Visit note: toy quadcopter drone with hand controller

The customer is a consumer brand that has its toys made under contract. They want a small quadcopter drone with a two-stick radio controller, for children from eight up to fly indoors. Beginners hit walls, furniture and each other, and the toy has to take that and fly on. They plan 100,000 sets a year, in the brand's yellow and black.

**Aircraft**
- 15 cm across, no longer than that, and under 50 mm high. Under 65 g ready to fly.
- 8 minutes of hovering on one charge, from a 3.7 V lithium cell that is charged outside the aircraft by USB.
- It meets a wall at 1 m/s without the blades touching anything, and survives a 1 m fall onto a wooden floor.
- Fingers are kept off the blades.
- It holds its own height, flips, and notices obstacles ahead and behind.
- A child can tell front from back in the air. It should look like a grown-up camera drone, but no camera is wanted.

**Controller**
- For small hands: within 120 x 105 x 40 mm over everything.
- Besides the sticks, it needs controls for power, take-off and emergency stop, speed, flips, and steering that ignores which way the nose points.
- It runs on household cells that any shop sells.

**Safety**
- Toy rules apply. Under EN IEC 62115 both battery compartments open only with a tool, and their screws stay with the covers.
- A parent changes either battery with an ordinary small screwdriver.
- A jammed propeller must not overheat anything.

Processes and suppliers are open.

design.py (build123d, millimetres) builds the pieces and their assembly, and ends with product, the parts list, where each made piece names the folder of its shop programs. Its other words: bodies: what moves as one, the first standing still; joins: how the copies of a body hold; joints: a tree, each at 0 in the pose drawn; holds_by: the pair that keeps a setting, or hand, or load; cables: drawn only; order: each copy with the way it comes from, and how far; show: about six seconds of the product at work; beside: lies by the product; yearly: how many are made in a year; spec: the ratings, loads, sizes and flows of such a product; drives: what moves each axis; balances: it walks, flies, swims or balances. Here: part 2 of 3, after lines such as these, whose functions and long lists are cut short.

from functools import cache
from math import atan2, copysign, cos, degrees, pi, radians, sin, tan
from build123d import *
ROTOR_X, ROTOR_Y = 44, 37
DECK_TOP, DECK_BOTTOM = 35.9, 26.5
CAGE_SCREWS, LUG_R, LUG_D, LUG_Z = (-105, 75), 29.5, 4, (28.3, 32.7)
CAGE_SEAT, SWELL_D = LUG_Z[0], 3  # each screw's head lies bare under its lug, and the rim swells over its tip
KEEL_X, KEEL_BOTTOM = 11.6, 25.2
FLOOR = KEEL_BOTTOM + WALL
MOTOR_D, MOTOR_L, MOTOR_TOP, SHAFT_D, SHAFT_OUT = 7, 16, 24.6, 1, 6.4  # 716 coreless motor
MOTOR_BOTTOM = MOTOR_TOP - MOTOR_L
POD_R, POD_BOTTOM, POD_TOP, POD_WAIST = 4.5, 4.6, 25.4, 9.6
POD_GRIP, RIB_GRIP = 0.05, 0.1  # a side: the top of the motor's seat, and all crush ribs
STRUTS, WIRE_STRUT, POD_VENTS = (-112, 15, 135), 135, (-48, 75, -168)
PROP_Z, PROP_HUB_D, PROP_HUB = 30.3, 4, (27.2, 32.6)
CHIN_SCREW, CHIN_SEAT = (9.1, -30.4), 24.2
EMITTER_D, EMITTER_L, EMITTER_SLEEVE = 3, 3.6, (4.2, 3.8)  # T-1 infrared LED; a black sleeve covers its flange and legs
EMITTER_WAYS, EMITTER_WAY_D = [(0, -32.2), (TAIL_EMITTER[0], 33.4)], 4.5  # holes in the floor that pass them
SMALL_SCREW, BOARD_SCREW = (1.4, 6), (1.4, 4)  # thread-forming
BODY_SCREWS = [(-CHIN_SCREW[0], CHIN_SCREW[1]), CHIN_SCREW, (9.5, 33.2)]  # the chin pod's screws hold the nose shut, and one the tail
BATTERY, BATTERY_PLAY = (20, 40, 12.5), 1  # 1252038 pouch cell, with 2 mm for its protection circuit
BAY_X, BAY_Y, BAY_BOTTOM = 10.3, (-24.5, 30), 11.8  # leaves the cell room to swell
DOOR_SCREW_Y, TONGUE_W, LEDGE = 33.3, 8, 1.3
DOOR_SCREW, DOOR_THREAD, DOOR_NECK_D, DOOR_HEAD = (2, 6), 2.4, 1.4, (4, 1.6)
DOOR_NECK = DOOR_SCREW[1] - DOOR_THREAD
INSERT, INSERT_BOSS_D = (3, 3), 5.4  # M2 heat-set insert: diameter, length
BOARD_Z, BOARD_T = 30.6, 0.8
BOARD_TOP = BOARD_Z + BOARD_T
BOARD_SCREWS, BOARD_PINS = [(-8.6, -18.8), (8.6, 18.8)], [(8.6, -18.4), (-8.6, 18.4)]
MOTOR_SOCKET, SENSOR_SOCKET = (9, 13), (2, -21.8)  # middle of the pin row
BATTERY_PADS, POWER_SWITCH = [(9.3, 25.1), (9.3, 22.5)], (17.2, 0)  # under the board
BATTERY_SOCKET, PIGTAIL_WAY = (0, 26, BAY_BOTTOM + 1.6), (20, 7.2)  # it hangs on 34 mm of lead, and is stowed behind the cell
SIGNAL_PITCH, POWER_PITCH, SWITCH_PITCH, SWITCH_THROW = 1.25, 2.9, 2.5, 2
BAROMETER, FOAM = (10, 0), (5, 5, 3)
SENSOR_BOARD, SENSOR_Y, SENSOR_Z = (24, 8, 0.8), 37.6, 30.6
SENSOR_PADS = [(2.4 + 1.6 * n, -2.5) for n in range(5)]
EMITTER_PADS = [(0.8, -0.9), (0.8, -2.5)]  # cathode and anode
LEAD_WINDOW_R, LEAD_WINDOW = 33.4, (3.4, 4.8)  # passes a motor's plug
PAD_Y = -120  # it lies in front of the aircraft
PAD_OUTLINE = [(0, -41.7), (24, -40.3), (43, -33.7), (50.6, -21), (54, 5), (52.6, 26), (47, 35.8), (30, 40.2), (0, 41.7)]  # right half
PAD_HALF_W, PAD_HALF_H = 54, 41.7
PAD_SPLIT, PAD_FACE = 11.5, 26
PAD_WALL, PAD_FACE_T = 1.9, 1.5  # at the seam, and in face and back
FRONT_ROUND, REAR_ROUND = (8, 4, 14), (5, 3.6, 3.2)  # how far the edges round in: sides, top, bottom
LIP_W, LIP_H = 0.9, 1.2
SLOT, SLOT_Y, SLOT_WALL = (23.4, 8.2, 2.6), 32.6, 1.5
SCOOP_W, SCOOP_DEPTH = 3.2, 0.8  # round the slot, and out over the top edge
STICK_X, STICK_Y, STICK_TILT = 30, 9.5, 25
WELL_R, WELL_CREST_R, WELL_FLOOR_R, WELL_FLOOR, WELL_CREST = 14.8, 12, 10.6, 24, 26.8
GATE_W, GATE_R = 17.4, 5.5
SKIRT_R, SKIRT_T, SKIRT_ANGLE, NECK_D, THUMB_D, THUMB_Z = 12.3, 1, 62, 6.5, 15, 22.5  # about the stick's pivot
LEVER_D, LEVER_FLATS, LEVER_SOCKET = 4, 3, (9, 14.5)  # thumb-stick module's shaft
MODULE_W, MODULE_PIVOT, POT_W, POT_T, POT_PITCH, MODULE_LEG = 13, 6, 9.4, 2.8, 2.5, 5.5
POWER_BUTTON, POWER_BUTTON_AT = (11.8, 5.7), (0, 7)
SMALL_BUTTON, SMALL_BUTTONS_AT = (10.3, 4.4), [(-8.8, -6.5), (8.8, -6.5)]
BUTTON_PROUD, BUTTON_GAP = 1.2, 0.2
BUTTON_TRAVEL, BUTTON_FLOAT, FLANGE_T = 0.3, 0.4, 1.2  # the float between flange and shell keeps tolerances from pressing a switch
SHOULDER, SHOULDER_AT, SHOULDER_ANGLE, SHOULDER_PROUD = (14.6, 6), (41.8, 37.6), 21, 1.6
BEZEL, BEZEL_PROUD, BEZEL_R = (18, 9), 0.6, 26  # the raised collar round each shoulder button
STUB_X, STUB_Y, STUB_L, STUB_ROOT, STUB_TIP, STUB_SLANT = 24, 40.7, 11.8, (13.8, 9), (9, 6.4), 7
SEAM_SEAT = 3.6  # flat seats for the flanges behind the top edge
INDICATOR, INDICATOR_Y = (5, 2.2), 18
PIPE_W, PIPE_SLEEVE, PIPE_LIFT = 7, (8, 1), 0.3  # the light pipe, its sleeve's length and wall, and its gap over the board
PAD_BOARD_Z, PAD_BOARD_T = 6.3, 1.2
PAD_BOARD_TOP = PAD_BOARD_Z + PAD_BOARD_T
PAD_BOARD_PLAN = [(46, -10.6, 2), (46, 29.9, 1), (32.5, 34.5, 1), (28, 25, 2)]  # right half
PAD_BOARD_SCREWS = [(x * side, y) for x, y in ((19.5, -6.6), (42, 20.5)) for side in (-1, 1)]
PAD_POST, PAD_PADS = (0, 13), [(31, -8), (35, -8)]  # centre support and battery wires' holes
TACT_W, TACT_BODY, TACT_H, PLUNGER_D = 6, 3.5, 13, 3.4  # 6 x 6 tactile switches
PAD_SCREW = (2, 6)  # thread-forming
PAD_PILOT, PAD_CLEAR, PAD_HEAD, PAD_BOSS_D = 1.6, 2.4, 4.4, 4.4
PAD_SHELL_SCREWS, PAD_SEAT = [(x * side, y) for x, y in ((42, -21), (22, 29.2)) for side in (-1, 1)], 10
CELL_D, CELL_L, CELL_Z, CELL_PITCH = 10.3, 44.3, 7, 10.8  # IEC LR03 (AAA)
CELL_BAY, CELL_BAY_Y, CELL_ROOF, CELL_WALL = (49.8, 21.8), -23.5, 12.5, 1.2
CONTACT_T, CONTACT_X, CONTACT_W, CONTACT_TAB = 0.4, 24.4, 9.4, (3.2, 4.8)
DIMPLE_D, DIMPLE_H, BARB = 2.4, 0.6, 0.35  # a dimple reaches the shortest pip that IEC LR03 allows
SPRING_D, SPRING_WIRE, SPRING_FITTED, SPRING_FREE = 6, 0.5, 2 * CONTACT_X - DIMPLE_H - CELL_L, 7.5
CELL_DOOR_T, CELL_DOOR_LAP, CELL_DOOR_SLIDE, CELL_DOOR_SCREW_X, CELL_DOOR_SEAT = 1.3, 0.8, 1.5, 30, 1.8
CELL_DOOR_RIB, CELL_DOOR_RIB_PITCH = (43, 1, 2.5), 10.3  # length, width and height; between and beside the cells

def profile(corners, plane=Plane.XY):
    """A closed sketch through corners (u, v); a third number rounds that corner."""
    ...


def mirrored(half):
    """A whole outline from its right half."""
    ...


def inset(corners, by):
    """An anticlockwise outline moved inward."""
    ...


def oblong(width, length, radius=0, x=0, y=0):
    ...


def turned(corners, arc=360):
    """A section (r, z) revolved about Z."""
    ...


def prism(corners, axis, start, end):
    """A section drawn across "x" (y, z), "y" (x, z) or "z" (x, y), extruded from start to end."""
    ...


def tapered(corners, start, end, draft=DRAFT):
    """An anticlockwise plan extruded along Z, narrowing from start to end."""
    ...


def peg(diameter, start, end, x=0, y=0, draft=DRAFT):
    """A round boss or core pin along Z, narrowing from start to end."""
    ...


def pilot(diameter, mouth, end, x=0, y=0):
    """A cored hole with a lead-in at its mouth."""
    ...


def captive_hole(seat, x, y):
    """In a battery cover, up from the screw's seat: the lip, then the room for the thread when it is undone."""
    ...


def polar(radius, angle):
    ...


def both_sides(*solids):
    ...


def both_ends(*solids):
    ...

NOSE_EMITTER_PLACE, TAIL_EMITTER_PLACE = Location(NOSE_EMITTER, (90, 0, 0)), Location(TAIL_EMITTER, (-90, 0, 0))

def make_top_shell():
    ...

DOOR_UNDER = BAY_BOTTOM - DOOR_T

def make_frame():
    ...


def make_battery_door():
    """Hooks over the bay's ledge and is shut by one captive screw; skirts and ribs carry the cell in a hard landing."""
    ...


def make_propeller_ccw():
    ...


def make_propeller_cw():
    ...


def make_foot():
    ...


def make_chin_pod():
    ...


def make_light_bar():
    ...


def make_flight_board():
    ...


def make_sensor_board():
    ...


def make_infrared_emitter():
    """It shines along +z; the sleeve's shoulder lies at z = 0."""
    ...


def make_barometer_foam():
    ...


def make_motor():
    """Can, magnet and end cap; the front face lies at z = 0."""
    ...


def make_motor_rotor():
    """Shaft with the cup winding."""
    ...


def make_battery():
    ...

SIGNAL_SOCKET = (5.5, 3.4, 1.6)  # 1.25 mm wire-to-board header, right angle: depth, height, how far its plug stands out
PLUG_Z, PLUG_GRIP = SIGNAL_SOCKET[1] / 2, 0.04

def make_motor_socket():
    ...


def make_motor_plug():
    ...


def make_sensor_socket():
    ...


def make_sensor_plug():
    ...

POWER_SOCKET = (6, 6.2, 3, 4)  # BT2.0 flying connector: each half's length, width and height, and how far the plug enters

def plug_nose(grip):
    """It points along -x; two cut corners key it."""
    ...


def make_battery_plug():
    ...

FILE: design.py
@cache
def make_battery_socket():
    with BuildPart() as socket:
        Box(*POWER_SOCKET[:3], align=(Align.MAX, Align.CENTER, Align.CENTER))
        add(plug_nose(0), mode=Mode.SUBTRACT)
    return socket.part


@cache
def make_power_switch():
    """SS12D00 slide switch, hanging under the board."""
    with BuildPart() as switch:
        Box(3.8, 8.6, 3.8, align=(Align.CENTER, Align.CENTER, Align.MAX))
        add([prism(oblong(2.7, 4 + SWITCH_THROW), "z", -1.2, -3.3), prism(oblong(1.6, 1.6 + SWITCH_THROW), "z", -3, -4)], mode=Mode.SUBTRACT)
    return switch.part


@cache
def make_power_slider():
    with BuildPart() as slider:
        add([prism(oblong(2.6, 4), "z", -1.25, -3.25), prism(oblong(1.5, 1.5), "z", -3, -6.8)])
    return slider.part


def pan_screw(diameter, shank, head, high):
    """Pan head, cross recess; the head bears on z = 0, and shank (r, z) runs from the tip up to it."""
    with BuildPart() as screw:
        revolve(profile([*shank, (head, 0), (head, 0.58 * high), (0.7 * head, high), (0, high)], Plane.XZ), Axis.Z)
        with PolarLocations(0, 2, angular_range=180):
            add(prism(mirrored([(0.15 * diameter, 0.35 * high), (0.55 * diameter, high + 0.01)]), "y", -0.1 * diameter, 0.1 * diameter), mode=Mode.SUBTRACT)
    return screw.part


def tapping_screw(diameter, length):
    radius = diameter / 2
    return pan_screw(diameter, [(0, -length), (0.2 * radius, -length), (radius, 0.8 * diameter - length), (radius, 0)], 0.95 * diameter, 0.83 * diameter)


@cache
def make_door_screw():
    (diameter, length), neck = DOOR_SCREW, DOOR_NECK_D / 2
    shank = [(0, -length), (neck, -length), (diameter / 2, 0.3 - length), (diameter / 2, -DOOR_NECK), (neck, -DOOR_NECK), (neck, 0)]
    return pan_screw(diameter, shank, DOOR_HEAD[0] / 2, DOOR_HEAD[1])


@cache
def make_door_insert():
    with BuildPart() as insert:
        with BuildSketch():
            Circle(INSERT[0] / 2)
            Circle(DOOR_SCREW[0] / 2, mode=Mode.SUBTRACT)
        extrude(amount=-INSERT[1])
    return insert.part


@cache
def make_board_screw():
    return tapping_screw(*BOARD_SCREW)


@cache
def make_small_screw():
    return tapping_screw(*SMALL_SCREW)


@cache
def make_controller_screw():
    return tapping_screw(*PAD_SCREW)


# ================================================================ controller shells
def pad_outline(z, sides, top, bottom):
    """The controller's outline at one height, drawn in at its sides, top and bottom."""
    points = [(x * (1 - sides / PAD_HALF_W), y * (1 - (top if y > 0 else bottom) / PAD_HALF_H), z) for x, y in mirrored(PAD_OUTLINE)]
    return Wire([Edge.make_spline(points, periodic=True, parameters=list(range(len(points) + 1)))])


@cache
def pillow(way, wall=0):
    """The front (way 1) or rear (-1) half as a solid; with a wall, the room in it, which runs past the split."""
    high, rounding = (PAD_FACE - PAD_SPLIT, FRONT_ROUND) if way > 0 else (PAD_SPLIT, REAR_ROUND)
    last, sections = radians(80), []
    for angle in map(radians, (-10 if wall else 0, 14, 28, 42, 56, 68, 80)):
        rise, turn = (high - min(wall, PAD_FACE_T)) * sin(angle) / sin(last), (1 - cos(max(angle, 0))) / (1 - cos(last))
        sections.append(pad_outline(PAD_SPLIT + way * rise, *[wall + (reach - wall * 0.8) * turn + 0.02 * rise for reach in rounding]))
    return Solid.make_loft(sections)


def seam_band(by, high):
    """The outline at the split, drawn in and raised: the rear shell's lip and the front shell's rebate."""
    return Solid.extrude(Face(pad_outline(PAD_SPLIT - 0.3, by, by, by)), Vector(0, 0, high + 0.3))


def slot_plan(grow=0):
    return inset(oblong(*SLOT, y=SLOT_Y), -grow)


@cache
def slot(way):
    """The through slot, with a broad chamfer on the outside."""
    end = PAD_FACE if way > 0 else 0
    rows = [(0, PAD_SPLIT), (0.3, end - way * 1.2), (2.4, end + way * 0.1)]
    return Solid.make_loft([profile(slot_plan(grow), Plane.XY.offset(z)).outer_wire() for grow, z in rows], ruled=True)


def scoop():
    """The shallow dish that the slot lies in, open to the top edge."""
    plan = oblong(SLOT[0], 3 * SLOT[1], SLOT[2], y=SLOT_Y + SLOT[1])
    rows = [(0.8, PAD_FACE - SCOOP_DEPTH), (SCOOP_W + 0.3, PAD_FACE + 0.1)]
    return Solid.make_loft([profile(inset(plan, -grow), Plane.XY.offset(z)).outer_wire() for grow, z in rows], ruled=True)


def slot_wall(way):
    return tapered(slot_plan(SLOT_WALL + 0.3), PAD_SPLIT + way * 16, PAD_SPLIT - way * 3, 0.8)


STUB_PLACES = [Location((side * STUB_X, STUB_Y - SEAM_SEAT, PAD_SPLIT), (-90, 0, 90 - 90 * side)) for side in (-1, 1)]
SHOULDER_AXES = [Location((side * SHOULDER_AT[0], SHOULDER_AT[1], PAD_SPLIT), -side * SHOULDER_ANGLE) for side in (-1, 1)]
SHOULDER_PLACES = [axes * Location((0, -SEAM_SEAT - BUTTON_FLOAT, 0), (-90, 0, 0)) for axes in SHOULDER_AXES]


def bezels(way):
    """One shell's half of the collars round the shoulder buttons."""
    half, high = BEZEL[0] / 2, BEZEL[1] / 2
    fall = half ** 2 / (2 * BEZEL_R)
    plan = mirrored([(half + 1, -5), (half + 1, -fall - 2), (half, BEZEL_PROUD - fall, 1), (0, BEZEL_PROUD + fall / 2.5, BEZEL_R)])
    sections = [profile(inset(plan, by), Plane.XY.offset(way * z)).outer_wire() for by, z in ((0, 0), (0.3, high - 0.5), (0.9, high))]
    return [axes * Solid.make_loft(sections, ruled=True) for axes in SHOULDER_AXES]


def seam_seats(way):
    """Flat seats inside the top edge, and the ribs behind the stubs."""
    root, edge = PAD_SPLIT + way * 16, PAD_SPLIT + (LIP_H + 0.4 if way > 0 else 3)
    seats = []
    for side, axes in zip((-1, 1), SHOULDER_AXES):
        seats.append(tapered(oblong(STUB_ROOT[0] + 3, 6, x=side * STUB_X, y=STUB_Y - SEAM_SEAT + 2.92), root, edge, 0.55))
        seats.append(tapered(oblong(STUB_ROOT[0] + 1, 1.8, x=side * STUB_X, y=STUB_Y - SEAM_SEAT - FLANGE_T - 1.25), root, PAD_SPLIT + way * 0.2, 0.55))
        seats.append(Pos(Z=-PAD_SPLIT) * axes * tapered(oblong(SHOULDER[0] + 1.6, 6, y=-SEAM_SEAT + 2.96), root, edge, 0.55))
    return seats


def stub_body(grow=0, start=0):
    with BuildPart() as horn:
        for z, (wide, high), slant in ((start, STUB_ROOT, 0), (SEAM_SEAT + 3, (STUB_ROOT[0] - 1.1, STUB_ROOT[1] - 0.6), 0), (SEAM_SEAT + STUB_L + min(grow, 0), STUB_TIP, STUB_SLANT)):
            with BuildSketch(Plane.XY.offset(z).rotated((0, slant, 0))):
                Ellipse(wide / 2 + grow, high / 2 + grow)
        loft()
    return horn.solid()


@cache
def seam_openings():
    """Ways for the stubs and the shoulder buttons, half in each shell."""
    opening = prism(inset(oblong(*SHOULDER, 1.5), -BUTTON_GAP), "z", 0.1, BUTTON_FLOAT + SEAM_SEAT + 3)
    return [place * stub_body(0.12, -0.3) for place in STUB_PLACES] + [place * opening for place in SHOULDER_PLACES]


def pill(size, grow=0, x=0, y=0):
    return inset(oblong(*size, size[1] / 2 - 0.05, x, y), -grow)


STICKS = [(side * STICK_X, STICK_Y) for side in (-1, 1)]
PIVOT_Z = PAD_BOARD_TOP + MODULE_PIVOT
FACE_UNDER = PAD_FACE - PAD_FACE_T


def pipe_sleeve():
    """It hangs from the face, and four crush ribs in it grip the light pipe."""
    (long, wall), half = PIPE_SLEEVE, INDICATOR[1] / 2
    pocket, mouth = oblong(PIPE_W + 0.2, INDICATOR[1] + 0.3), FACE_UNDER - long
    rib = prism([(half + 0.4, mouth + 0.5), (half + 0.4, PAD_FACE), (half - RIB_GRIP, PAD_FACE), (half - RIB_GRIP, mouth + 2)], "x", PIPE_W / 2 - 0.7, PIPE_W / 2 - 0.2)
    with BuildPart() as sleeve:
        add(tapered(inset(pocket, -wall - 0.2), PAD_FACE, mouth, 0.6))
        add(tapered(pocket, PAD_FACE + 0.1, mouth - 0.1, -0.6), mode=Mode.SUBTRACT)
        add(both_ends(*both_sides(rib)))
    return Pos(Y=INDICATOR_Y) * sleeve.solid()


@cache
def front_room():
    """The front shell's hollow, less all that hangs in it."""
    under_well = turned([(0, WELL_FLOOR - 1.5), (WELL_FLOOR_R + 1, WELL_FLOOR - 1.5), (WELL_CREST_R + 1.4, PAD_FACE - 1), (0, PAD_FACE - 1)])
    bridge = tapered(oblong(SLOT[0] + 2, 8, 1, y=SLOT_Y + 7), PAD_FACE, PAD_SPLIT + 7)
    with BuildPart() as room:
        add(pillow(1, PAD_WALL))
        add([slot_wall(1), bridge, *[Pos(x, y) * under_well for x, y in STICKS]], mode=Mode.SUBTRACT)
        add([*seam_seats(1), pipe_sleeve()], mode=Mode.SUBTRACT)
        add([peg(PAD_BOSS_D + 0.5, PAD_FACE, PAD_SPLIT - 3, x, y, 0.7) for x, y in PAD_SHELL_SCREWS], mode=Mode.SUBTRACT)
        add([Pos(x, y, PIVOT_Z) * (Solid.make_sphere(SKIRT_R + 0.6, angle1=30)) for x, y in STICKS])  # clears the stick's skirt
    return room.solids().sort_by(SortBy.VOLUME)[-1]


@cache
def front_pilots():
    return [pilot(PAD_PILOT, PAD_SPLIT, FACE_UNDER - 1.5, x, y) for x, y in PAD_SHELL_SCREWS]


@cache
def rebate():
    """Room for the rear shell's lip."""
    return seam_band(PAD_WALL - LIP_W - 0.05, LIP_H + 0.15).cut(seam_band(PAD_WALL + 0.3, LIP_H + 1))


@cache
def make_controller_front():
    ring = turned([(0, PAD_FACE - 0.5), (WELL_R, PAD_FACE - 0.5), (WELL_R - 0.1, PAD_FACE + 0.3), (WELL_CREST_R + 0.4, WELL_CREST), (0, WELL_CREST)])
    dish = turned([(0, WELL_FLOOR), (WELL_FLOOR_R, WELL_FLOOR, 0.6), (WELL_CREST_R, WELL_CREST + 0.5), (0, WELL_CREST + 0.5)])
    with BuildPart() as shell:
        add(pillow(1))
        add([Pos(x, y) * ring for x, y in STICKS] + bezels(1))
        add(scoop(), mode=Mode.SUBTRACT)
        add([front_room(), slot(1), *[Pos(x, y) * dish for x, y in STICKS]], mode=Mode.SUBTRACT)
        add([prism(oblong(GATE_W, GATE_W, GATE_R, x, y), "z", WELL_FLOOR - 3, WELL_FLOOR + 1) for x, y in STICKS], mode=Mode.SUBTRACT)
        with BuildSketch(Plane.XY.offset(FACE_UNDER - 0.5)):
            add(profile(pill(POWER_BUTTON, BUTTON_GAP, *POWER_BUTTON_AT)))
            add([profile(pill(SMALL_BUTTON, BUTTON_GAP, x, y)) for x, y in SMALL_BUTTONS_AT])
            add(profile(oblong(INDICATOR[0] + 0.2, INDICATOR[1] + 0.2, y=INDICATOR_Y)))
        extrude(amount=PAD_WALL + 1, mode=Mode.SUBTRACT)
        add(rebate(), mode=Mode.SUBTRACT)
        add(seam_openings() + front_pilots(), mode=Mode.SUBTRACT)
    return shell.part


CELL_ROWS = (CELL_BAY_Y + CELL_PITCH / 2, CELL_BAY_Y - CELL_PITCH / 2)
CELL_TONGUE_Z = (PAD_FACE_T + 0.25, PAD_FACE_T + 1.35)
CELL_CUP_D, CELL_CUP_TOP = PAD_HEAD + 2.2, CELL_DOOR_SEAT + DOOR_NECK


@cache
def rear_room():
    """The rear shell's hollow, less the slot's wall, posts and bosses."""
    with BuildPart() as room:
        add(pillow(-1, PAD_WALL))
        add([slot_wall(-1), *seam_seats(-1)], mode=Mode.SUBTRACT)
        add([peg(PAD_HEAD + 2.8, 0, PAD_SPLIT + 3, x, y, 0.7) for x, y in PAD_SHELL_SCREWS], mode=Mode.SUBTRACT)
        add([peg(PAD_BOSS_D + 0.2, 0, PAD_BOARD_Z, x, y) for x, y in PAD_BOARD_SCREWS] + [peg(2.6, 0, PAD_BOARD_Z, *PAD_POST)], mode=Mode.SUBTRACT)
    return room.solids().sort_by(SortBy.VOLUME)[-1]


def cell_door_plan(grow=0, slide=0):
    """The door with its ear for the screw; slide lengthens it to the recess that it slides in."""
    wide, long = (size / 2 + CELL_DOOR_LAP for size in CELL_BAY)
    ear, tip = CELL_CUP_D / 2 + 0.3, CELL_DOOR_SCREW_X + CELL_CUP_D / 2 + 0.3
    half = [(-wide, -long, 1), (wide + slide, -long, 1), (wide + slide, -ear), (tip + slide, -ear, 3)]
    return inset([(x, CELL_BAY_Y + y, *r) for x, y, *r in [*half, *[(x, -y, *r) for x, y, *r in reversed(half)]]], -grow)


@cache
def rear_holes_below():
    """The cell bay with its contact grooves, the door's recess and the screw wells."""
    half_x, half_y = CELL_BAY[0] / 2, CELL_BAY[1] / 2
    keepers = [(side * (CONTACT_X - 0.58), CELL_BAY_Y + y, wide) for side in (-1, 1) for y, wide in ((-half_y, 3.6), (half_y, 3.6), *[(0, 3.6)] * (side > 0))]
    with BuildPart() as bay:
        add(tapered(oblong(CELL_BAY[0] + 0.2, CELL_BAY[1] + 0.2, y=CELL_BAY_Y), 0, CELL_ROOF, 0.55))
        add([tapered(oblong(1.05, wide, x=x, y=y), CELL_ROOF + 0.1, CELL_TONGUE_Z[1] + 1, 0.55) for x, y, wide in keepers], mode=Mode.SUBTRACT)
        add(prism(cell_door_plan(0.15, CELL_DOOR_SLIDE), "z", -1, CELL_DOOR_T))
        add(tapered(pill((CELL_CUP_D + CELL_DOOR_SLIDE, CELL_CUP_D), 0.2, CELL_DOOR_SCREW_X + CELL_DOOR_SLIDE / 2, CELL_BAY_Y), 0, CELL_CUP_TOP, 0.6))
        add(pilot(INSERT[0] - 0.06, CELL_CUP_TOP, CELL_CUP_TOP + INSERT[1] + 1, CELL_DOOR_SCREW_X, CELL_BAY_Y))
        add(prism(oblong(CELL_WALL + 0.8, TONGUE_W + 0.4, x=-half_x - CELL_WALL / 2, y=CELL_BAY_Y), "z", -1, CELL_TONGUE_Z[1] + 0.1))
        add([prism(oblong(1, CONTACT_TAB[0] + 0.4, x=half_x - 0.55, y=y), "z", CELL_ROOF - 1, CELL_ROOF + CELL_WALL + 0.1) for y in CELL_ROWS])
    well = turned([(0, -1), (PAD_HEAD / 2 + 0.15, -1), (PAD_HEAD / 2, PAD_SEAT), (PAD_CLEAR / 2, PAD_SEAT), (PAD_CLEAR / 2, PAD_SPLIT + 0.5), (0, PAD_SPLIT + 0.5)])
    return [bay.solid(), slot(-1), *[Pos(x, y) * well for x, y in PAD_SHELL_SCREWS]]


@cache
def rear_pilots():
    return [pilot(PAD_PILOT, PAD_BOARD_Z, PAD_BOARD_TOP - PAD_SCREW[1] - 0.5, x, y) for x, y in PAD_BOARD_SCREWS]


@cache
def make_controller_rear():
    housing = oblong(CELL_BAY[0] + 2 * CELL_WALL + 0.3, CELL_BAY[1] + 2 * CELL_WALL + 0.3, 1.5, y=CELL_BAY_Y)
    with BuildPart() as shell:
        add(pillow(-1))
        add(bezels(-1))
        add(seam_band(PAD_WALL - LIP_W + 0.15, LIP_H).cut(seam_band(PAD_WALL + 0.25, LIP_H + 1)))  # lip
        add(rear_room(), mode=Mode.SUBTRACT)
        # Cell bay and the seat of its door's screw
        add(tapered(housing, 1, CELL_ROOF + CELL_WALL, 0.6))
        add(tapered(oblong(4, CELL_BAY[1] + 2 * CELL_WALL, 1, CELL_BAY[0] / 2 + CELL_WALL, CELL_BAY_Y), 1, CELL_DOOR_T + CELL_WALL))
        add(tapered(oblong(12.4, CELL_CUP_D + 3, 3, CELL_DOOR_SCREW_X + 0.2, CELL_BAY_Y), 1, CELL_CUP_TOP + 1.3))
        add(peg(INSERT_BOSS_D + 0.4, CELL_CUP_TOP, CELL_CUP_TOP + INSERT[1] + 1 + CELL_WALL, CELL_DOOR_SCREW_X, CELL_BAY_Y))
        add(rear_holes_below() + rear_pilots(), mode=Mode.SUBTRACT)
        add(seam_openings(), mode=Mode.SUBTRACT)
    return shell.part


@cache
def make_cell_door():
    """Its tongue slides over the shell's floor, and one captive screw shuts it; three ribs keep it from bowing out of its slot."""
    end, (low, high) = -CELL_BAY[0] / 2, CELL_TONGUE_Z
    tip = end - CELL_WALL - 1.5
    with BuildPart() as door:
        add(prism(cell_door_plan(), "z", 0.1, CELL_DOOR_T))
        with GridLocations(0, CELL_DOOR_RIB_PITCH, 1, 3):
            add(tapered(oblong(*CELL_DOOR_RIB[:2], y=CELL_BAY_Y), CELL_DOOR_T, CELL_DOOR_T + CELL_DOOR_RIB[2], 0.6))
        add(prism([(end - 1.3, 0.1), (end, 0.1), (end, high), (tip + 0.3, high), (tip, high - 0.3), (tip, low + 0.3), (tip + 0.3, low), (end - 1.3, low)], "y", CELL_BAY_Y - TONGUE_W / 2, CELL_BAY_Y + TONGUE_W / 2))
        add(peg(CELL_CUP_D, CELL_DOOR_T, CELL_CUP_TOP, CELL_DOOR_SCREW_X, CELL_BAY_Y))
        add([peg(PAD_HEAD, -1, CELL_DOOR_SEAT, CELL_DOOR_SCREW_X, CELL_BAY_Y), captive_hole(CELL_DOOR_SEAT, CELL_DOOR_SCREW_X, CELL_BAY_Y)], mode=Mode.SUBTRACT)
    return door.part


# ================================================================ controller: sticks, buttons, stubs, window
def lever_section(grow=0):
    """The stick module's round shaft with two flats."""
    with BuildSketch() as section:
        Circle(LEVER_D / 2 + grow)
        Rectangle(LEVER_FLATS + 2 * grow, 2 * LEVER_D, mode=Mode.INTERSECT)
    return section.face()


@cache
def stick_cap_room():
    """Under the skirt and up the neck; the origin is the stick's pivot."""
    inner, (mouth, floor) = SKIRT_R - SKIRT_T, LEVER_SOCKET
    edge, rib = polar(inner, 90 - SKIRT_ANGLE), LEVER_FLATS / 2 - RIB_GRIP
    with BuildPart() as room:
        add(Solid.make_sphere(inner, angle1=90 - SKIRT_ANGLE))
        add(peg(2 * edge[0], edge[1], edge[1] - 2, draft=0))
        add(peg(NECK_D, inner + 1, mouth), mode=Mode.SUBTRACT)
        extrude(Pos(Z=mouth - 1) * lever_section(-0.02), floor - mouth + 1, dir=(0, 0, 1))
        add(peg(LEVER_FLATS - 0.6, floor - 1, THUMB_Z - 1.8, draft=0.6))
        add(both_sides(prism([(rib + 0.3, mouth + 0.3), (rib + 0.3, floor), (rib, floor), (rib, mouth + 1.2)], "y", -0.25, 0.25)), mode=Mode.SUBTRACT)  # crush ribs
    return room.solid()


@cache
def make_stick_cap():
    thumb, neck = THUMB_D / 2, NECK_D / 2
    with BuildPart() as cap:
        add(Solid.make_sphere(SKIRT_R, angle1=90 - SKIRT_ANGLE - 2))
        add(peg(2 * SKIRT_R * sin(radians(SKIRT_ANGLE)), 0, SKIRT_R + 1, draft=0), mode=Mode.INTERSECT)  # blunt rim
        revolve(profile([(0, SKIRT_R - 2), (neck, SKIRT_R - 2), (neck, THUMB_Z - 3, 1.2), (thumb, THUMB_Z - 2.2, 0.6), (thumb - 0.1, THUMB_Z, 1.1), (thumb - 2, THUMB_Z),
                         (thumb - 2.4, THUMB_Z - 0.4), (0, THUMB_Z - 0.4)], Plane.XZ), Axis.Z)
        for radius, count in ((4.1, 14), (2.4, 8)):  # pimples for the thumb
            with PolarLocations(radius, count):
                add(peg(1.1, THUMB_Z - 0.5, THUMB_Z - 0.15, draft=30))
        add(stick_cap_room(), mode=Mode.SUBTRACT)
    return cap.part


def button_pockets(size, height):
    """Two cores, one each side of the web that presses the switch."""
    long, wide = size[0] / 2 - 1.9, size[1] - 2.1
    return both_sides(tapered(oblong(long, wide, 0.9, x=long / 2 + 0.75), -FLANGE_T - 0.1, height - 1.5))


def button(plan, size, height, flange, reach, crown_r):
    """A cap from z = 0 up, on a flange that the shell traps, with a web that reaches the switch's plunger."""
    with BuildPart() as key:
        add(tapered(plan, 0, height, 0.6))
        fillet(key.edges().group_by(Axis.Z)[-1], crown_r)
        add(prism(flange, "z", -FLANGE_T, 0))
        add(button_pockets(size, height), mode=Mode.SUBTRACT)
        add(tapered(oblong(1.4, PLUNGER_D - 0.4), -FLANGE_T + 0.1, -reach))
    return key.part


BUTTON_Z = FACE_UNDER - BUTTON_FLOAT
FACE_REACH, SHOULDER_REACH = BUTTON_Z - PAD_BOARD_TOP - TACT_H, FLANGE_T + 0.4


@cache
def make_power_button():
    return button(pill(POWER_BUTTON), POWER_BUTTON, PAD_FACE + BUTTON_PROUD - BUTTON_Z, pill(POWER_BUTTON, 1), FACE_REACH, 0.6)


@cache
def make_small_button():
    return button(pill(SMALL_BUTTON), SMALL_BUTTON, PAD_FACE + BUTTON_PROUD - BUTTON_Z, pill(SMALL_BUTTON, 1), FACE_REACH, 0.6)


@cache
def make_shoulder_button():
    high, wide = BUTTON_FLOAT + SEAM_SEAT + SHOULDER_PROUD, SHOULDER[0] / 2 + 0.5
    with BuildPart() as key:
        add(button(oblong(*SHOULDER, 1.5), SHOULDER, high - 0.7, oblong(SHOULDER[0], SHOULDER[1] + 1.8, 1.5), SHOULDER_REACH, 0.5))
        add(prism([(-wide + 1.3, high - 0.8), (wide - 1.3, high - 0.8), (0, high + 0.3, 20)], "y", -SHOULDER[1] / 2 + 0.7, SHOULDER[1] / 2 - 0.7))  # arched top
    return key.part


@cache
def make_antenna_stub():
    with BuildPart() as stub:
        add(stub_body())
        fillet(stub.faces().sort_by(Axis.Z)[-1].edges(), 0.8)
        add(prism(oblong(STUB_ROOT[0] + 1.8, STUB_ROOT[1] + 1.8, 2), "z", -FLANGE_T, 0))
        add(stub_body(-1.2, -FLANGE_T - 0.1), mode=Mode.SUBTRACT)
    return stub.part


@cache
def make_indicator_window():
    """A light pipe, pressed into the front shell up to its shoulders, that hangs astride the LED; only its top shows."""
    (wide, thick), shoulder, top = INDICATOR, FACE_UNDER - PAD_BOARD_TOP, PAD_FACE - PAD_BOARD_TOP - 0.3
    half = [(2.1, 1.3), (2.1, PIPE_LIFT), (PIPE_W / 2, PIPE_LIFT), (PIPE_W / 2, shoulder), (wide / 2, shoulder), (wide / 2, top - 0.3), (wide / 2 - 0.3, top)]
    with BuildPart() as pipe:
        extrude(profile(mirrored(half)), thick, dir=(0, 0, 1))
    return pipe.part


# ================================================================ controller: board, contacts and bought parts, all
@cache
def make_controller_board():
    with BuildPart() as board:
        with BuildSketch():
            add(profile(mirrored(PAD_BOARD_PLAN)))
            with Locations(*PAD_BOARD_SCREWS):
                Circle(PAD_CLEAR / 2, mode=Mode.SUBTRACT)
        extrude(amount=PAD_BOARD_T)
    return board.part


def contact_outline():
    """One cell's plate with its solder tab, whose two barbs bite the slot in the bay's roof; the origin is the cell's axis."""
    top, low, (tab, long) = CELL_ROOF - CELL_Z, CELL_DOOR_T + 0.1 - CELL_Z, CONTACT_TAB
    return mirrored([(CONTACT_W / 2, low, 0.5), (CONTACT_W / 2, top, 0.8), (tab / 2, top), (tab / 2, top + 0.5), (tab / 2 + BARB, top + 0.5), (tab / 2, top + 2), (tab / 2, top + long, 0.8)])


CONTACT_HOLE = (1, CELL_ROOF - CELL_Z + CONTACT_TAB[1] - 1.7)  # diameter and height of the wire's eye


def bridge_outline():
    """Joins both cells; its legs stand astride the door's tongue, and a barb on each edge bites the bay's wall."""
    top, notch, low = (z - CELL_Z for z in (CELL_ROOF, CELL_TONGUE_Z[1] + 0.2, CELL_DOOR_T + 0.1))
    gap, wide = TONGUE_W / 2 + 0.5, CELL_BAY[1] / 2 - 0.2
    return mirrored([(gap, notch, 0.5), (gap, low, 0.5), (wide, low, 0.5), (wide, top - 3), (wide + BARB, top - 3), (wide, top - 1.5), (wide, top, 0.8)])


def dimple(base):
    """An embossed cone with 45 degree walls, standing on z = base."""
    return peg(DIMPLE_D + 2 * DIMPLE_H, base, base + DIMPLE_H, draft=45)


@cache
def make_contact_plate():
    with BuildPart() as plate:
        with BuildSketch():
            add(profile(contact_outline()))
            with Locations((0, CONTACT_HOLE[1])):
                Circle(CONTACT_HOLE[0] / 2, mode=Mode.SUBTRACT)
        extrude(amount=CONTACT_T)
        add(dimple(CONTACT_T))
        add(dimple(0), mode=Mode.SUBTRACT)
    return plate.part


@cache
def make_bridge_plate():
    with BuildPart() as plate:
        extrude(profile(bridge_outline()), CONTACT_T, dir=(0, 0, 1))
        with GridLocations(CELL_PITCH, 0, 2, 1):
            add(dimple(CONTACT_T))
            add(dimple(0), mode=Mode.SUBTRACT)
    return plate.part


@cache
def make_contact_spring():
    with BuildPart() as spring:
        with BuildSketch():
            Circle(SPRING_D / 2)
            Circle(SPRING_D / 2 - SPRING_WIRE, mode=Mode.SUBTRACT)
        extrude(amount=SPRING_FITTED)
    return spring.part


@cache
def make_cell():
    radius = CELL_D / 2
    with BuildPart() as cell:
        revolve(profile([(0, 0), (radius - 0.4, 0), (radius, 0.5), (radius, CELL_L - 1.7), (radius - 0.4, CELL_L - 1.2), (1.85, CELL_L - 1.2), (1.85, CELL_L), (0, CELL_L)], Plane.XZ), Axis.Z)
    return cell.part


def axle(diameter, length, way):
    return Solid.make_cylinder(diameter / 2, length, Plane(Vector(way) * (-length / 2), z_dir=way))


@cache
def make_stick_module():
    """Housing with a potentiometer on two sides; the origin is the pivot."""
    half = MODULE_W / 2
    pot = prism(mirrored([(POT_W / 2, -MODULE_PIVOT), (POT_W / 2, POT_W / 2, 4)]), "y", -half - POT_T, -half + 0.1)
    with BuildPart() as module:
        add([prism(oblong(MODULE_W, MODULE_W, 0.8), "z", -MODULE_PIVOT, 4.4), pot, Rot(Z=90) * pot])
        add([prism(oblong(MODULE_W - 2, MODULE_W - 2), "z", 1.5 - MODULE_PIVOT, 5), axle(2.06, MODULE_W + 2, (0, 1, 0))], mode=Mode.SUBTRACT)
    return module.part


@cache
def make_stick_yoke():
    with BuildPart() as yoke:
        add([prism(oblong(7, MODULE_W - 2.1, 1), "z", -1.8, 1.8), axle(2, MODULE_W + 1.9, (0, 1, 0))])
        add([prism(oblong(LEVER_FLATS + 0.1, 7.6), "z", -2, 2), axle(1.66, 8, (1, 0, 0))], mode=Mode.SUBTRACT)
    return yoke.part

@cache
def make_stick_lever():
    with BuildPart() as lever:
        extrude(Pos(Z=-2) * lever_section(), LEVER_SOCKET[1] + 2, dir=(0, 0, 1))
        chamfer(lever.edges().group_by(Axis.Z)[-1], 0.3)
        add(axle(1.6, 6.8, (1, 0, 0)))
    return lever.part


def tact_body(length, width):
    """Along z, with the room for a plunger's head."""
    with BuildPart() as body:
        Box(TACT_W, width, length, align=(Align.CENTER, Align.CENTER, Align.MAX))
        add([peg(PLUNGER_D + 1.1, -0.6, -1.4 - BUTTON_TRAVEL, draft=0), peg(PLUNGER_D + 0.08, -1, 1, draft=0)], mode=Mode.SUBTRACT)
    return body.part


def plunger(out):
    with BuildPart() as stem:
        add([peg(PLUNGER_D + 1, -0.6, -1.4, draft=0), peg(PLUNGER_D, -1, out, draft=0)])
    return stem.part


SIDE_PLUNGER = 1.2


@cache
def make_face_switch():
    return tact_body(TACT_BODY, TACT_W)


@cache
def make_face_plunger():
    return plunger(TACT_H - TACT_BODY)


@cache
def make_shoulder_switch():
    return tact_body(5.8, 2 * (PAD_SPLIT - PAD_BOARD_TOP))


@cache
def make_shoulder_plunger():
    return plunger(SIDE_PLUNGER)


# ================================================================ places
CORNERS = [(1, -1), (1, 1), (-1, 1), (-1, -1)]  # rotors 1 to 4: front right, rear right, rear left, front left
HANDS = (-1, 1, -1, 1)  # 1: anticlockwise seen from above
BLADE_ANGLES = (-25, 42, -35, 33)
UP, DOWN = [0, 0, 1], [0, 0, -1]


def cage_point(corner, radius, angle, z, aside=0):
    """A point given about the front right rotor, in the cage at that corner."""
    (x, y), (dx, dy) = polar(radius, angle), polar(aside, angle + 90)
    return Vector(corner[0] * (ROTOR_X + x + dx), corner[1] * (ROTOR_Y - y - dy), z)


def from_below(*point):
    return Location(Vector(*point), (180, 0, 0))


MOTOR_PLACES = [Location(cage_point(corner, 0, 0, MOTOR_TOP)) for corner in CORNERS]
PROP_PLACES = [Location(cage_point(corner, 0, 0, PROP_Z), angle) for corner, angle in zip(CORNERS, BLADE_ANGLES)]
FOOT_PLACES = [Location(cage_point((i, j), 0, 0, 0), degrees(atan2(-j * sin(radians(WIRE_STRUT)), i * cos(radians(WIRE_STRUT))))) for i, j in CORNERS]
MOTOR_SOCKET_PLACES = [Location((i * MOTOR_SOCKET[0], j * MOTOR_SOCKET[1], BOARD_TOP), 90 - 90 * i) for i, j in CORNERS]
ENDS = [Rot(Z=0), Rot(Z=180)]
SENSOR_SOCKET_PLACES = [end * Location((*SENSOR_SOCKET, BOARD_TOP), -90) for end in ENDS]
SENSOR_BOARD_PLACES = [end * Location((0, -SENSOR_Y, SENSOR_Z), (90, 0, 0)) for end in ENDS]
BATTERY_Z = BAY_BOTTOM + 0.1
SMALL_SCREW_PLACES = [*[from_below(cage_point(corner, LUG_R, angle, CAGE_SEAT)) for corner in CORNERS for angle in CAGE_SCREWS],  # 1 to 8: cages
                      *[from_below(x, y, seat) for (x, y), seat in zip(BODY_SCREWS, (CHIN_SEAT, CHIN_SEAT, KEEL_BOTTOM))]]  # 9, 10: chin pod and nose; 11: tail
EMITTER_PLACES = [NOSE_EMITTER_PLACE, TAIL_EMITTER_PLACE]

PAD = Pos(Y=PAD_Y)
PIVOTS = [PAD * Pos(x, y, PIVOT_Z) for x, y in STICKS]
FACE_BUTTONS_AT = [POWER_BUTTON_AT, *SMALL_BUTTONS_AT]
FACE_SWITCH_PLACES = [PAD * Pos(x, y, PAD_BOARD_TOP + TACT_BODY) for x, y in FACE_BUTTONS_AT]
SHOULDER_SWITCH_PLACES = [place * Pos(Z=-SHOULDER_REACH - SIDE_PLUNGER) for place in SHOULDER_PLACES]
CONTACT_PLACES = [PAD * Plane((CONTACT_X + CONTACT_T, y, CELL_Z), (0, -1, 0), (-1, 0, 0)).location for y in CELL_ROWS]
CELL_AXES = [PAD * Location((-way * CONTACT_X, y, CELL_Z), (0, 90 * way, 0)) for way, y in zip((1, -1), CELL_ROWS)]  # from each spring's foot toward the cell's plus
PAD_SCREW_PLACES = [*[PAD * Pos(x, y, PAD_BOARD_TOP) for x, y in PAD_BOARD_SCREWS],  # 1 to 4: board
                    *[PAD * from_below(x, y, PAD_SEAT) for x, y in PAD_SHELL_SCREWS]]  # 5 to 8: shells
DOOR_SCREW_PLACES = [from_below(0, DOOR_SCREW_Y, DOOR_UNDER), PAD * from_below(CELL_DOOR_SCREW_X, CELL_BAY_Y, CELL_DOOR_SEAT)]

if __name__ == "__main__":
    assembly = Compound(children=[
        Location() * make_frame(),  # Frame-1
        Location() * make_top_shell(),  # Top shell-1
        *[place * make_motor() for place in MOTOR_PLACES],  # Motor
        *[place * make_motor_rotor() for place in MOTOR_PLACES],  # Motor rotor
        PROP_PLACES[0] * make_propeller_cw(),  # Front propeller CW-1
        PROP_PLACES[1] * make_propeller_ccw(),  # Rear propeller CCW-1
        PROP_PLACES[2] * make_propeller_cw(),  # Rear propeller CW-1
        PROP_PLACES[3] * make_propeller_ccw(),  # Front propeller CCW-1
        *[place * make_foot() for place in FOOT_PLACES],  # Foot
        *[end * make_light_bar() for end in ENDS],  # Light bar
        Location() * make_chin_pod(),  # Chin pod-1
        Location((0, 0, BOARD_Z)) * make_flight_board(),  # Flight board-1
        Location((*BAROMETER, BOARD_TOP)) * make_barometer_foam(),  # Barometer foam-1
        *[place * make_motor_socket() for place in MOTOR_SOCKET_PLACES],  # Motor socket
        *[place * make_motor_plug() for place in MOTOR_SOCKET_PLACES],  # Motor plug
        *[place * make_sensor_socket() for place in SENSOR_SOCKET_PLACES],  # Sensor socket
        *[place * make_sensor_plug() for place in SENSOR_SOCKET_PLACES],  # Sensor plug
        *[place * make_sensor_board() for place in SENSOR_BOARD_PLACES],  # Sensor board
        *[place * make_infrared_emitter() for place in EMITTER_PLACES],  # Infrared emitter
        Location((*POWER_SWITCH, BOARD_Z)) * make_power_switch(),  # Power switch-1
        Location((POWER_SWITCH[0], POWER_SWITCH[1] - SWITCH_THROW / 2, BOARD_Z)) * make_power_slider(),  # Power slider-1
        Location(BATTERY_SOCKET) * make_battery_socket(),  # Battery socket-1
        Location(BATTERY_SOCKET) * make_battery_plug(),  # Battery plug-1
        Location((0, 0, BATTERY_Z)) * make_battery(),  # Battery-1
        Location() * make_battery_door(),  # Battery door-1
        *[place * make_small_screw() for place in SMALL_SCREW_PLACES],  # Small screw
        *[Location((x, y, BOARD_TOP)) * make_board_screw() for x, y in BOARD_SCREWS],  # Board screw
        PAD * make_controller_rear(),  # Controller rear shell-1
        PAD * make_controller_front(),  # Controller front shell-1
        PAD * Pos(Z=PAD_BOARD_Z) * make_controller_board(),  # Controller board-1
        *[pivot * make_stick_module() for pivot in PIVOTS],  # Stick module
        *[pivot * make_stick_yoke() for pivot in PIVOTS],  # Stick yoke
        *[pivot * make_stick_lever() for pivot in PIVOTS],  # Stick lever
        *[pivot * make_stick_cap() for pivot in PIVOTS],  # Stick cap
        *[place * make_face_switch() for place in FACE_SWITCH_PLACES],  # Face switch
        *[place * make_face_plunger() for place in FACE_SWITCH_PLACES],  # Face plunger
        *[PAD * place * make_shoulder_switch() for place in SHOULDER_SWITCH_PLACES],  # Shoulder switch
        *[PAD * place * make_shoulder_plunger() for place in SHOULDER_SWITCH_PLACES],  # Shoulder plunger
        PAD * Pos(*POWER_BUTTON_AT, BUTTON_Z) * make_power_button(),  # Power button-1
        *[PAD * Pos(x, y, BUTTON_Z) * make_small_button() for x, y in SMALL_BUTTONS_AT],  # Small button
        *[PAD * place * make_shoulder_button() for place in SHOULDER_PLACES],  # Shoulder button
        *[PAD * place * make_antenna_stub() for place in STUB_PLACES],  # Antenna stub
        PAD * Location((0, INDICATOR_Y + INDICATOR[1] / 2, PAD_BOARD_TOP), (90, 0, 0)) * make_indicator_window(),  # Indicator window-1
        *[place * make_contact_plate() for place in CONTACT_PLACES],  # Contact plate
        PAD * Plane.YZ.offset(-CONTACT_X - CONTACT_T).location * Pos(CELL_BAY_Y, CELL_Z) * make_bridge_plate(),  # Bridge plate-1
        *[axis * make_contact_spring() for axis in CELL_AXES],  # Contact spring
        *[axis * Pos(Z=SPRING_FITTED) * make_cell() for axis in CELL_AXES],  # Cell
        PAD * make_cell_door(),  # Cell door-1
        *[place * make_controller_screw() for place in PAD_SCREW_PLACES],  # Controller screw
        *[place * Pos(Z=-DOOR_NECK) * make_door_insert() for place in DOOR_SCREW_PLACES],  # Door insert
        *[place * make_door_screw() for place in DOOR_SCREW_PLACES],  # Door screw
    ])


# ================================================================ the product
def copies(piece, first, last=None):
    """copies("Foot", 4): all four; copies("Foot", 2, 3): the second and third."""
    return [f"{piece}-{n}" for n in (range(first, last + 1) if last else range(1, first + 1))]


def moulded(folder, material, finish):
    return {"folder": folder, "material": material, "finish": finish}


def bought(name, grams, finish="black plastic", **more):
    return {"bought": name, "grams": grams, "finish": finish, **more}


def put(pieces, way, travel):
    return {"put": pieces if isinstance(pieces, list) else [pieces], "from": list(way), "travel": travel}


def wire(diameter, colour, points, first, last):
    """A lead through points; it leaves along first and arrives along last."""
    points = [Vector(p) for p in points]
    ways = [first, *[((b - a).normalized() + (c - b).normalized()).normalized() for a, b, c in zip(points, points[1:], points[2:])], last]
    return {"d": diameter, "finish": f"{colour} plastic", "through": [["airframe", list(p), list(way)] for p, way in zip(points, ways)]}


def at(place, *point):
    return (place * Pos(*point)).position


def along(place, *way):
    return list(at(place, *way) - place.position)


PLUG_END = SIGNAL_SOCKET[0] - 0.6 + SIGNAL_SOCKET[2]


def motor_leads(corner, socket, hand):
    """Out of the end cap, round through the foot's slot, up the strut's groove, through the floor and into the plug."""
    way = [(0.4, MOTOR_BOTTOM), (1.2, MOTOR_BOTTOM - 1.8), (3.2, MOTOR_BOTTOM - 2.4), (5.6, MOTOR_BOTTOM - 0.7), (8.2, POD_WAIST + 1.6), (14, 14.4), (21, 18.2), (26.5, 22.2), (LEAD_WINDOW_R - 1.6, DECK_BOTTOM - 1.2), (LEAD_WINDOW_R + 0.2, BOARD_Z - 0.8)]
    leads = []
    for side, colour in zip((-1, 1), ("white", "black") if hand > 0 else ("red", "blue")):
        end = at(socket, PLUG_END, 0, PLUG_Z) + Vector(0, corner[1] * side * SIGNAL_PITCH / 2, 0)
        leads.append(wire(0.6, colour, [*[cage_point(corner, r, WIRE_STRUT, z, 0.34 * side) for r, z in way], end], DOWN, along(socket, -1, 0, 0)))
    return leads


def sensor_leads(socket, board):
    return [wire(0.6, colour, [at(socket, PLUG_END, (n - 2) * SIGNAL_PITCH, PLUG_Z), at(board, *pad, 0)], along(socket, 1, 0, 0), along(board, 0, 0, 1))
            for n, (pad, colour) in enumerate(zip(SENSOR_PADS, ("red", "black", "white", "yellow", "green")))]


def emitter_leads(emitter, board, way):
    """From the back of the sleeve, up through the floor and into the back of the sensor board."""
    leads = []
    for side, pad, colour in zip((-1, 1), EMITTER_PADS, ("black", "red")):
        start, end = at(emitter, 0.5 * side, 0, -EMITTER_SLEEVE[1]), at(board, *pad, 0)
        leads.append(wire(0.6, colour, [start, (way[0] + 0.5 * side, way[1], KEEL_BOTTOM + 0.4), end], along(emitter, 0, 0, -1), along(board, 0, 0, 1)))
    return leads


def battery_leads(side, pad, colour):
    """One pole: 20 mm from the pack to its plug, and 34 mm from the socket to the board, so that both halves come out of the bay."""
    (_, y, z), end, bend = BATTERY_SOCKET, POWER_SOCKET[0], 3.3
    y, x, top = y + side * POWER_PITCH / 2, -side * POWER_PITCH / 2, z + 2 * bend
    pack = [((x, BATTERY[1] / 2, top - 1.6), [0, 1, 0]), ((end - 1, y, top), [1, 0, 0]), ((end + bend, y, z + bend), DOWN), ((end, y, z), [-1, 0, 0])]
    board = [((-end, y, z), [-1, 0, 0]), ((-end - bend, y, z + bend), UP), ((-end - bend, y, FLOOR + 1 - bend), UP), ((-end, y, FLOOR + 1), [1, 0, 0]),
             ((pad[0] - bend, pad[1], FLOOR + 1), [1, 0, 0]), ((*pad, BOARD_Z), UP)]
    return [{"d": 1.1, "finish": f"{colour} plastic", "through": [["airframe", list(p), way] for p, way in points]} for points in (pack, board)]


def cell_lead(contact, pad, colour):
    eye, hole = at(contact, 0, CONTACT_HOLE[1], 0), at(PAD, *pad, PAD_BOARD_TOP)
    return wire(0.9, colour, [eye, (hole.X - 0.3, (eye.Y + hole.Y) / 2 - 1, eye.Z - 0.8), hole], [1, 0, 0], DOWN)


YELLOW, BLACK, GREY = "#f9d70f plastic", "#252529 plastic", "#38383e plastic"
MOTOR = "coreless brushed DC motor 716, 7 x 16 mm, 1 mm shaft, 3.7 V 1.6 A, 50000 rpm"
STICK = "thumb joystick module, two 10k potentiometers, spring-centred"
SLIDE_SWITCH, FACE_SWITCH, SIDE_SWITCH = "slide switch SS12D00 0.5 A", "tactile switch 6 x 6 x 13, 50 mA", "tactile switch 6 x 6 right angle, 50 mA"
ROTOR_NAMES = ["front right rotor", "rear right rotor", "rear left rotor", "front left rotor"]
PROPELLERS = ["Front propeller CW-1", "Rear propeller CCW-1", "Rear propeller CW-1", "Front propeller CCW-1"]
SIDES = ["left", "right"]
BUTTONS = [  # joint, cap, switch, plunger, place of the switch
    ("power button", "Power button-1", "Face switch-1", "Face plunger-1", FACE_SWITCH_PLACES[0]),
    ("take-off and stop button", "Small button-1", "Face switch-2", "Face plunger-2", FACE_SWITCH_PLACES[1]),
    ("headless button", "Small button-2", "Face switch-3", "Face plunger-3", FACE_SWITCH_PLACES[2]),
    ("speed button", "Shoulder button-1", "Shoulder switch-1", "Shoulder plunger-1", PAD * SHOULDER_SWITCH_PLACES[0]),
    ("flip button", "Shoulder button-2", "Shoulder switch-2", "Shoulder plunger-2", PAD * SHOULDER_SWITCH_PLACES[1])]


def flying(turns, seconds, **sticks):
    return {"move": {**{rotor: 360 * turns for rotor in ROTOR_NAMES}, **{name.replace("_", " "): angle for name, angle in sticks.items()}}, "seconds": seconds, "steady": True}


product = {
    "name": "Caged toy quadcopter drone with two-stick controller",
    "yearly": 100000,
    "balances": True,
    "pieces": {
        "Frame": moulded("frame", "PP", BLACK),
        "Top shell": moulded("top_shell", "PP", YELLOW),
        "Front propeller CW": moulded("propeller_cw", "PP", BLACK),
        "Front propeller CCW": moulded("propeller_ccw", "PP", BLACK),
        "Rear propeller CW": moulded("propeller_cw", "PP", YELLOW),
        "Rear propeller CCW": moulded("propeller_ccw", "PP", YELLOW),
        "Foot": moulded("foot", "TPE", "black rubber"),
        "Light bar": moulded("light_bar", "PC", "#ddd0cc translucent plastic"),
        "Chin pod": moulded("chin_pod", "ABS", BLACK),
        "Battery door": moulded("battery_door", "PP", BLACK),
        "Flight board": {"folder": "flight_board", "material": "FR4", "finish": "green plastic"},
        "Sensor board": {"folder": "sensor_board", "material": "FR4", "finish": "green plastic"},
        "Barometer foam": {"folder": "barometer_foam", "material": "foam", "finish": "black foam"},
        "Motor": bought(MOTOR, 2.3, "nickel steel", material="steel"),
        "Motor rotor": bought(MOTOR, 0.5, "steel", material="steel"),
        "Battery": bought("LiPo battery 1252038, 3.7 V 0.62 Ah 25C, with protection circuit and thermistor", 16.3, "aluminium"),
        "Battery socket": bought("BT2.0 flying battery socket, 2 poles, 9 A", 0.25, "white plastic"),
        "Battery plug": bought("BT2.0 battery plug, 2 poles, 9 A", 0.25, "white plastic"),
        "Infrared emitter": bought("3 mm infrared LED, 940 nm, 20 degrees, 50 mA, on two leads in a black sleeve", 0.12),
        "Motor socket": bought("1.25 mm right-angle socket, 2 poles, 2 A", 0.07, "white plastic"),
        "Motor plug": bought("1.25 mm plug, 2 poles, 2 A, crimped on AWG 28 leads", 0.05, "white plastic"),
        "Sensor socket": bought("1.25 mm right-angle socket, 5 poles, 1 A", 0.13, "white plastic"),
        "Sensor plug": bought("1.25 mm plug, 5 poles, 1 A", 0.1, "white plastic"),
        "Power switch": bought(SLIDE_SWITCH, 0.25, "nickel steel"),
        "Power slider": bought(SLIDE_SWITCH, 0.04),
        "Small screw": {"bought": "TAPPING {}x{}".format(*SMALL_SCREW)},
        "Board screw": {"bought": "TAPPING {}x{}".format(*BOARD_SCREW)},
        "Door insert": {"bought": f"INSERT M{DOOR_SCREW[0]}x{INSERT[1]}"},
        "Door screw": bought("captive pan head screw M2 x 6, cross recess, necked shank", 0.23, "zinc steel", material="steel",
                             threads=[{"male": True, "d": DOOR_SCREW[0], "pitch": 0.4, "from": [0, 0, -DOOR_NECK], "to": [0, 0, -DOOR_SCREW[1]]}]),
        "Controller rear shell": moulded("controller_rear", "ABS", GREY),
        "Controller front shell": moulded("controller_front", "ABS", GREY),
        "Cell door": moulded("cell_door", "ABS", GREY),
        "Stick cap": moulded("stick_cap", "ABS", YELLOW),
        "Power button": moulded("power_button", "ABS", YELLOW),
        "Small button": moulded("small_button", "ABS", YELLOW),
        "Shoulder button": moulded("shoulder_button", "ABS", YELLOW),
        "Antenna stub": moulded("antenna_stub", "ABS", YELLOW),
        "Indicator window": moulded("indicator_window", "PC", "clear"),
        "Controller board": {"folder": "controller_board", "material": "FR4", "finish": "green plastic"},
        "Contact plate": {"folder": "contact_plate", "material": "steel DC01", "finish": "nickel steel"},
        "Bridge plate": {"folder": "bridge_plate", "material": "steel DC01", "finish": "nickel steel"},
        "Contact spring": {"folder": "contact_spring", "material": "spring steel", "finish": "nickel steel"},
        "Stick module": bought(STICK, 3.2, "nickel steel"),
        "Stick yoke": bought(STICK, 0.3, "white plastic"),
        "Stick lever": bought(STICK, 0.3),
        "Face switch": bought(FACE_SWITCH, 0.25),
        "Face plunger": bought(FACE_SWITCH, 0.12),
        "Shoulder switch": bought(SIDE_SWITCH, 0.5),
        "Shoulder plunger": bought(SIDE_SWITCH, 0.04),
        "Cell": {"bought": "CELL AAA", "grams": 11.5},
        "Controller screw": {"bought": "TAPPING {}x{}".format(*PAD_SCREW)},
    },
    # The controller is a unit of its own, linked only by radio; its fixed pieces, joints and leads are listed with the airframe
    "bodies": {
        "airframe": ["Frame-1"],
        **{rotor: [f"Motor rotor-{n}", propeller] for n, (rotor, propeller) in enumerate(zip(ROTOR_NAMES, PROPELLERS), 1)},
        "power slider": ["Power slider-1"],
        **{f"{side} yoke": [f"Stick yoke-{n}"] for n, side in enumerate(SIDES, 1)},
        **{f"{side} stick": [f"Stick lever-{n}", f"Stick cap-{n}"] for n, side in enumerate(SIDES, 1)},
        **{name: [cap, stem] for name, cap, _, stem, _ in BUTTONS},
    },
    "joins": [
        *[[motor, "Frame-1", "press"] for motor in copies("Motor", 4)],
        *[[foot, "Frame-1", "press"] for foot in copies("Foot", 4)],
        *[[propeller, rotor, "press"] for propeller, rotor in zip(PROPELLERS, copies("Motor rotor", 4))],
        *[[part, "Flight board-1", "solder"] for part in [*copies("Motor socket", 4), *copies("Sensor socket", 2), "Power switch-1"]],
        *[[emitter, tube, "press"] for emitter, tube in zip(copies("Infrared emitter", 2), ("Chin pod-1", "Frame-1"))],
        *[[insert, boss, "press"] for insert, boss in zip(copies("Door insert", 2), ("Frame-1", "Controller rear shell-1"))],  # set hot
        *[[f"{kind} plug-{n}", f"{kind} socket-{n}", "press"] for kind, count in (("Motor", 4), ("Sensor", 2), ("Battery", 1)) for n in range(1, count + 1)],  # friction latches
        ["Barometer foam-1", "Flight board-1", "glue"],  # at its rim only, so that the barometer breathes
        *[[part, "Controller board-1", "solder"] for part in [*copies("Stick module", 2), *copies("Face switch", 3), *copies("Shoulder switch", 2)]],
        *[[cap, lever, "press"] for cap, lever in zip(copies("Stick cap", 2), copies("Stick lever", 2))],
        *[[plate, "Controller rear shell-1", "press"] for plate in ["Bridge plate-1", *copies("Contact plate", 2)]],
        ["Indicator window-1", "Controller front shell-1", "press"],
        ["Contact spring-1", "Bridge plate-1", "solder"],
        ["Contact spring-2", "Contact plate-2", "solder"],
    ],
    # holds_by names the parts of bought units: springs inside them centre the sticks and return the buttons
    "joints": [
        *[{"name": rotor, "type": "hinge", "on": "airframe", "moves": rotor, "at": list(place.position), "axis": [0, 0, hand]} for rotor, place, hand in zip(ROTOR_NAMES, MOTOR_PLACES, HANDS)],
        {"name": "power slider", "type": "slide", "on": "airframe", "moves": "power slider", "at": [*POWER_SWITCH, BOARD_Z - 2], "axis": [0, 1, 0], "range": [0, SWITCH_THROW],
         "holds_by": ["Power slider-1", "Power switch-1"]},
        *[{"name": name, "type": "hinge", "on": "airframe", "moves": f"{side} yoke", "at": list(pivot.position), "axis": [0, 1, 0], "range": [-STICK_TILT, STICK_TILT],
           "holds_by": [f"Stick yoke-{n}", f"Stick module-{n}"]} for n, (name, side, pivot) in enumerate(zip(("yaw stick", "roll stick"), SIDES, PIVOTS), 1)],
        *[{"name": name, "type": "hinge", "on": f"{side} yoke", "moves": f"{side} stick", "at": list(pivot.position), "axis": [-1, 0, 0], "range": [-STICK_TILT, STICK_TILT],
           "holds_by": [f"Stick lever-{n}", f"Stick yoke-{n}"]} for n, (name, side, pivot) in enumerate(zip(("throttle stick", "pitch stick"), SIDES, PIVOTS), 1)],
        *[{"name": name, "type": "slide", "on": "airframe", "moves": name, "at": list(place.position), "axis": along(place, 0, 0, -1), "range": [0, BUTTON_TRAVEL], "holds_by": [stem, switch]}
          for name, _, switch, stem, place in BUTTONS],
    ],
    # Direct drive, 0.7 mN m an ampere and 0.92 ohm: 1.1 A gives 0.7 mN m, and 1.6 A gives 1.05 mN m at 30,500 rpm.
    # A caged 51 mm rotor lifts about 22 g at 30,500 rpm: 1.4 times its share of the 61 g that fly. Hovering asks 25,300 rpm and 0.73 mN m.
    "drives": [{"joint": rotor, "by": [f"Motor-{n}", f"Motor rotor-{n}"], "rated": 0.0007, "peak": 0.00105, "speed": 30500 * 6} for n, rotor in enumerate(ROTOR_NAMES, 1)],
    # VBAT: the 3.7 V cell (9 A at most), by red and black leads, the 9 A battery plug and a 5 milliohm shunt; 3.5 A hovering, 6.5 A for seconds at full thrust.
    #   Motors 1 to 4: low-side MOSFETs Q1 to Q4 (5 A each), each by a pair of leads and its motor plug; 1.6 A running at full thrust.
    #   A blocked motor would draw 4 A. U1 reads the shunt through amplifier U5, ramps each start, and cuts all four gates within 0.1 s
    #   when the current is 0.5 A over what the throttle calls for, or over 7 A.
    #   All four motors are fed through high-side MOSFET Q5 (9 A, 10 milliohm). Retriggerable timer U6 holds it closed for 0.1 s after each pulse
    #   from U1's control loop; U1 stops the pulses when it cuts the gates, and a pull-up holds Q5 open without U6.
    #   Charging: the cell is unplugged and charged outside the toy, from the 0.4 A USB lead that is packed with it
    # +3V3: regulator U4 behind the power switch, 250 mA at most, 80 mA used: radio controller U1, motion sensor U2, barometer U3.
    #   Nose and tail sensor boards: five leads each by a sensor plug: +3V3, ground, lights, infrared emitter, receiver's output;
    #   two more leads run on to each emitter (20 mA), which the black floor and its tube hide from the receiver.
    # Stop: the controller's stop button cuts all four gates by radio; with the power switch off, pull-downs hold them off.
    # Controller: two AAA cells, 3 V and 20 mA (120 mA with the beeper), by a red and a black lead to its board, through a resettable fuse and the power button's latch.
    "cables": [
        *[lead for corner, socket, hand in zip(CORNERS, MOTOR_SOCKET_PLACES, HANDS) for lead in motor_leads(corner, socket, hand)],
        *[lead for socket, board in zip(SENSOR_SOCKET_PLACES, SENSOR_BOARD_PLACES) for lead in sensor_leads(socket, board)],
        *[lead for ends in zip(EMITTER_PLACES, SENSOR_BOARD_PLACES, EMITTER_WAYS) for lead in emitter_leads(*ends)],
        *[lead for pole in zip((1, -1), BATTERY_PADS, ("red", "black")) for lead in battery_leads(*pole)],
        *[cell_lead(*ends) for ends in zip(CONTACT_PLACES, PAD_PADS, ("red", "black"))],
    ],
    # Motors, boards and battery come with their plugs, emitters and socket on their leads; these have steps of their own
    "order": [
        {"put": ["Frame-1"]},
        put("Door insert-1", DOWN, 15),
        *[put([f"Motor-{n}", f"Motor rotor-{n}"], DOWN, 30) for n in range(1, 5)],
        put(copies("Foot", 4), DOWN, 10),
        {"group": "flight electronics", "steps": [
            {"put": ["Flight board-1"]},
            put([*copies("Motor socket", 4), *copies("Sensor socket", 2), "Barometer foam-1"], UP, 10),
            put(["Power switch-1", "Power slider-1"], DOWN, 10)]},
        put("@flight electronics", UP, 25),
        put(copies("Board screw", 2), UP, 15),
        *[put(plug, along(place, 1, 0, 0), 4.5) for plug, place in zip(copies("Motor plug", 4) + copies("Sensor plug", 2), MOTOR_SOCKET_PLACES + SENSOR_SOCKET_PLACES)],
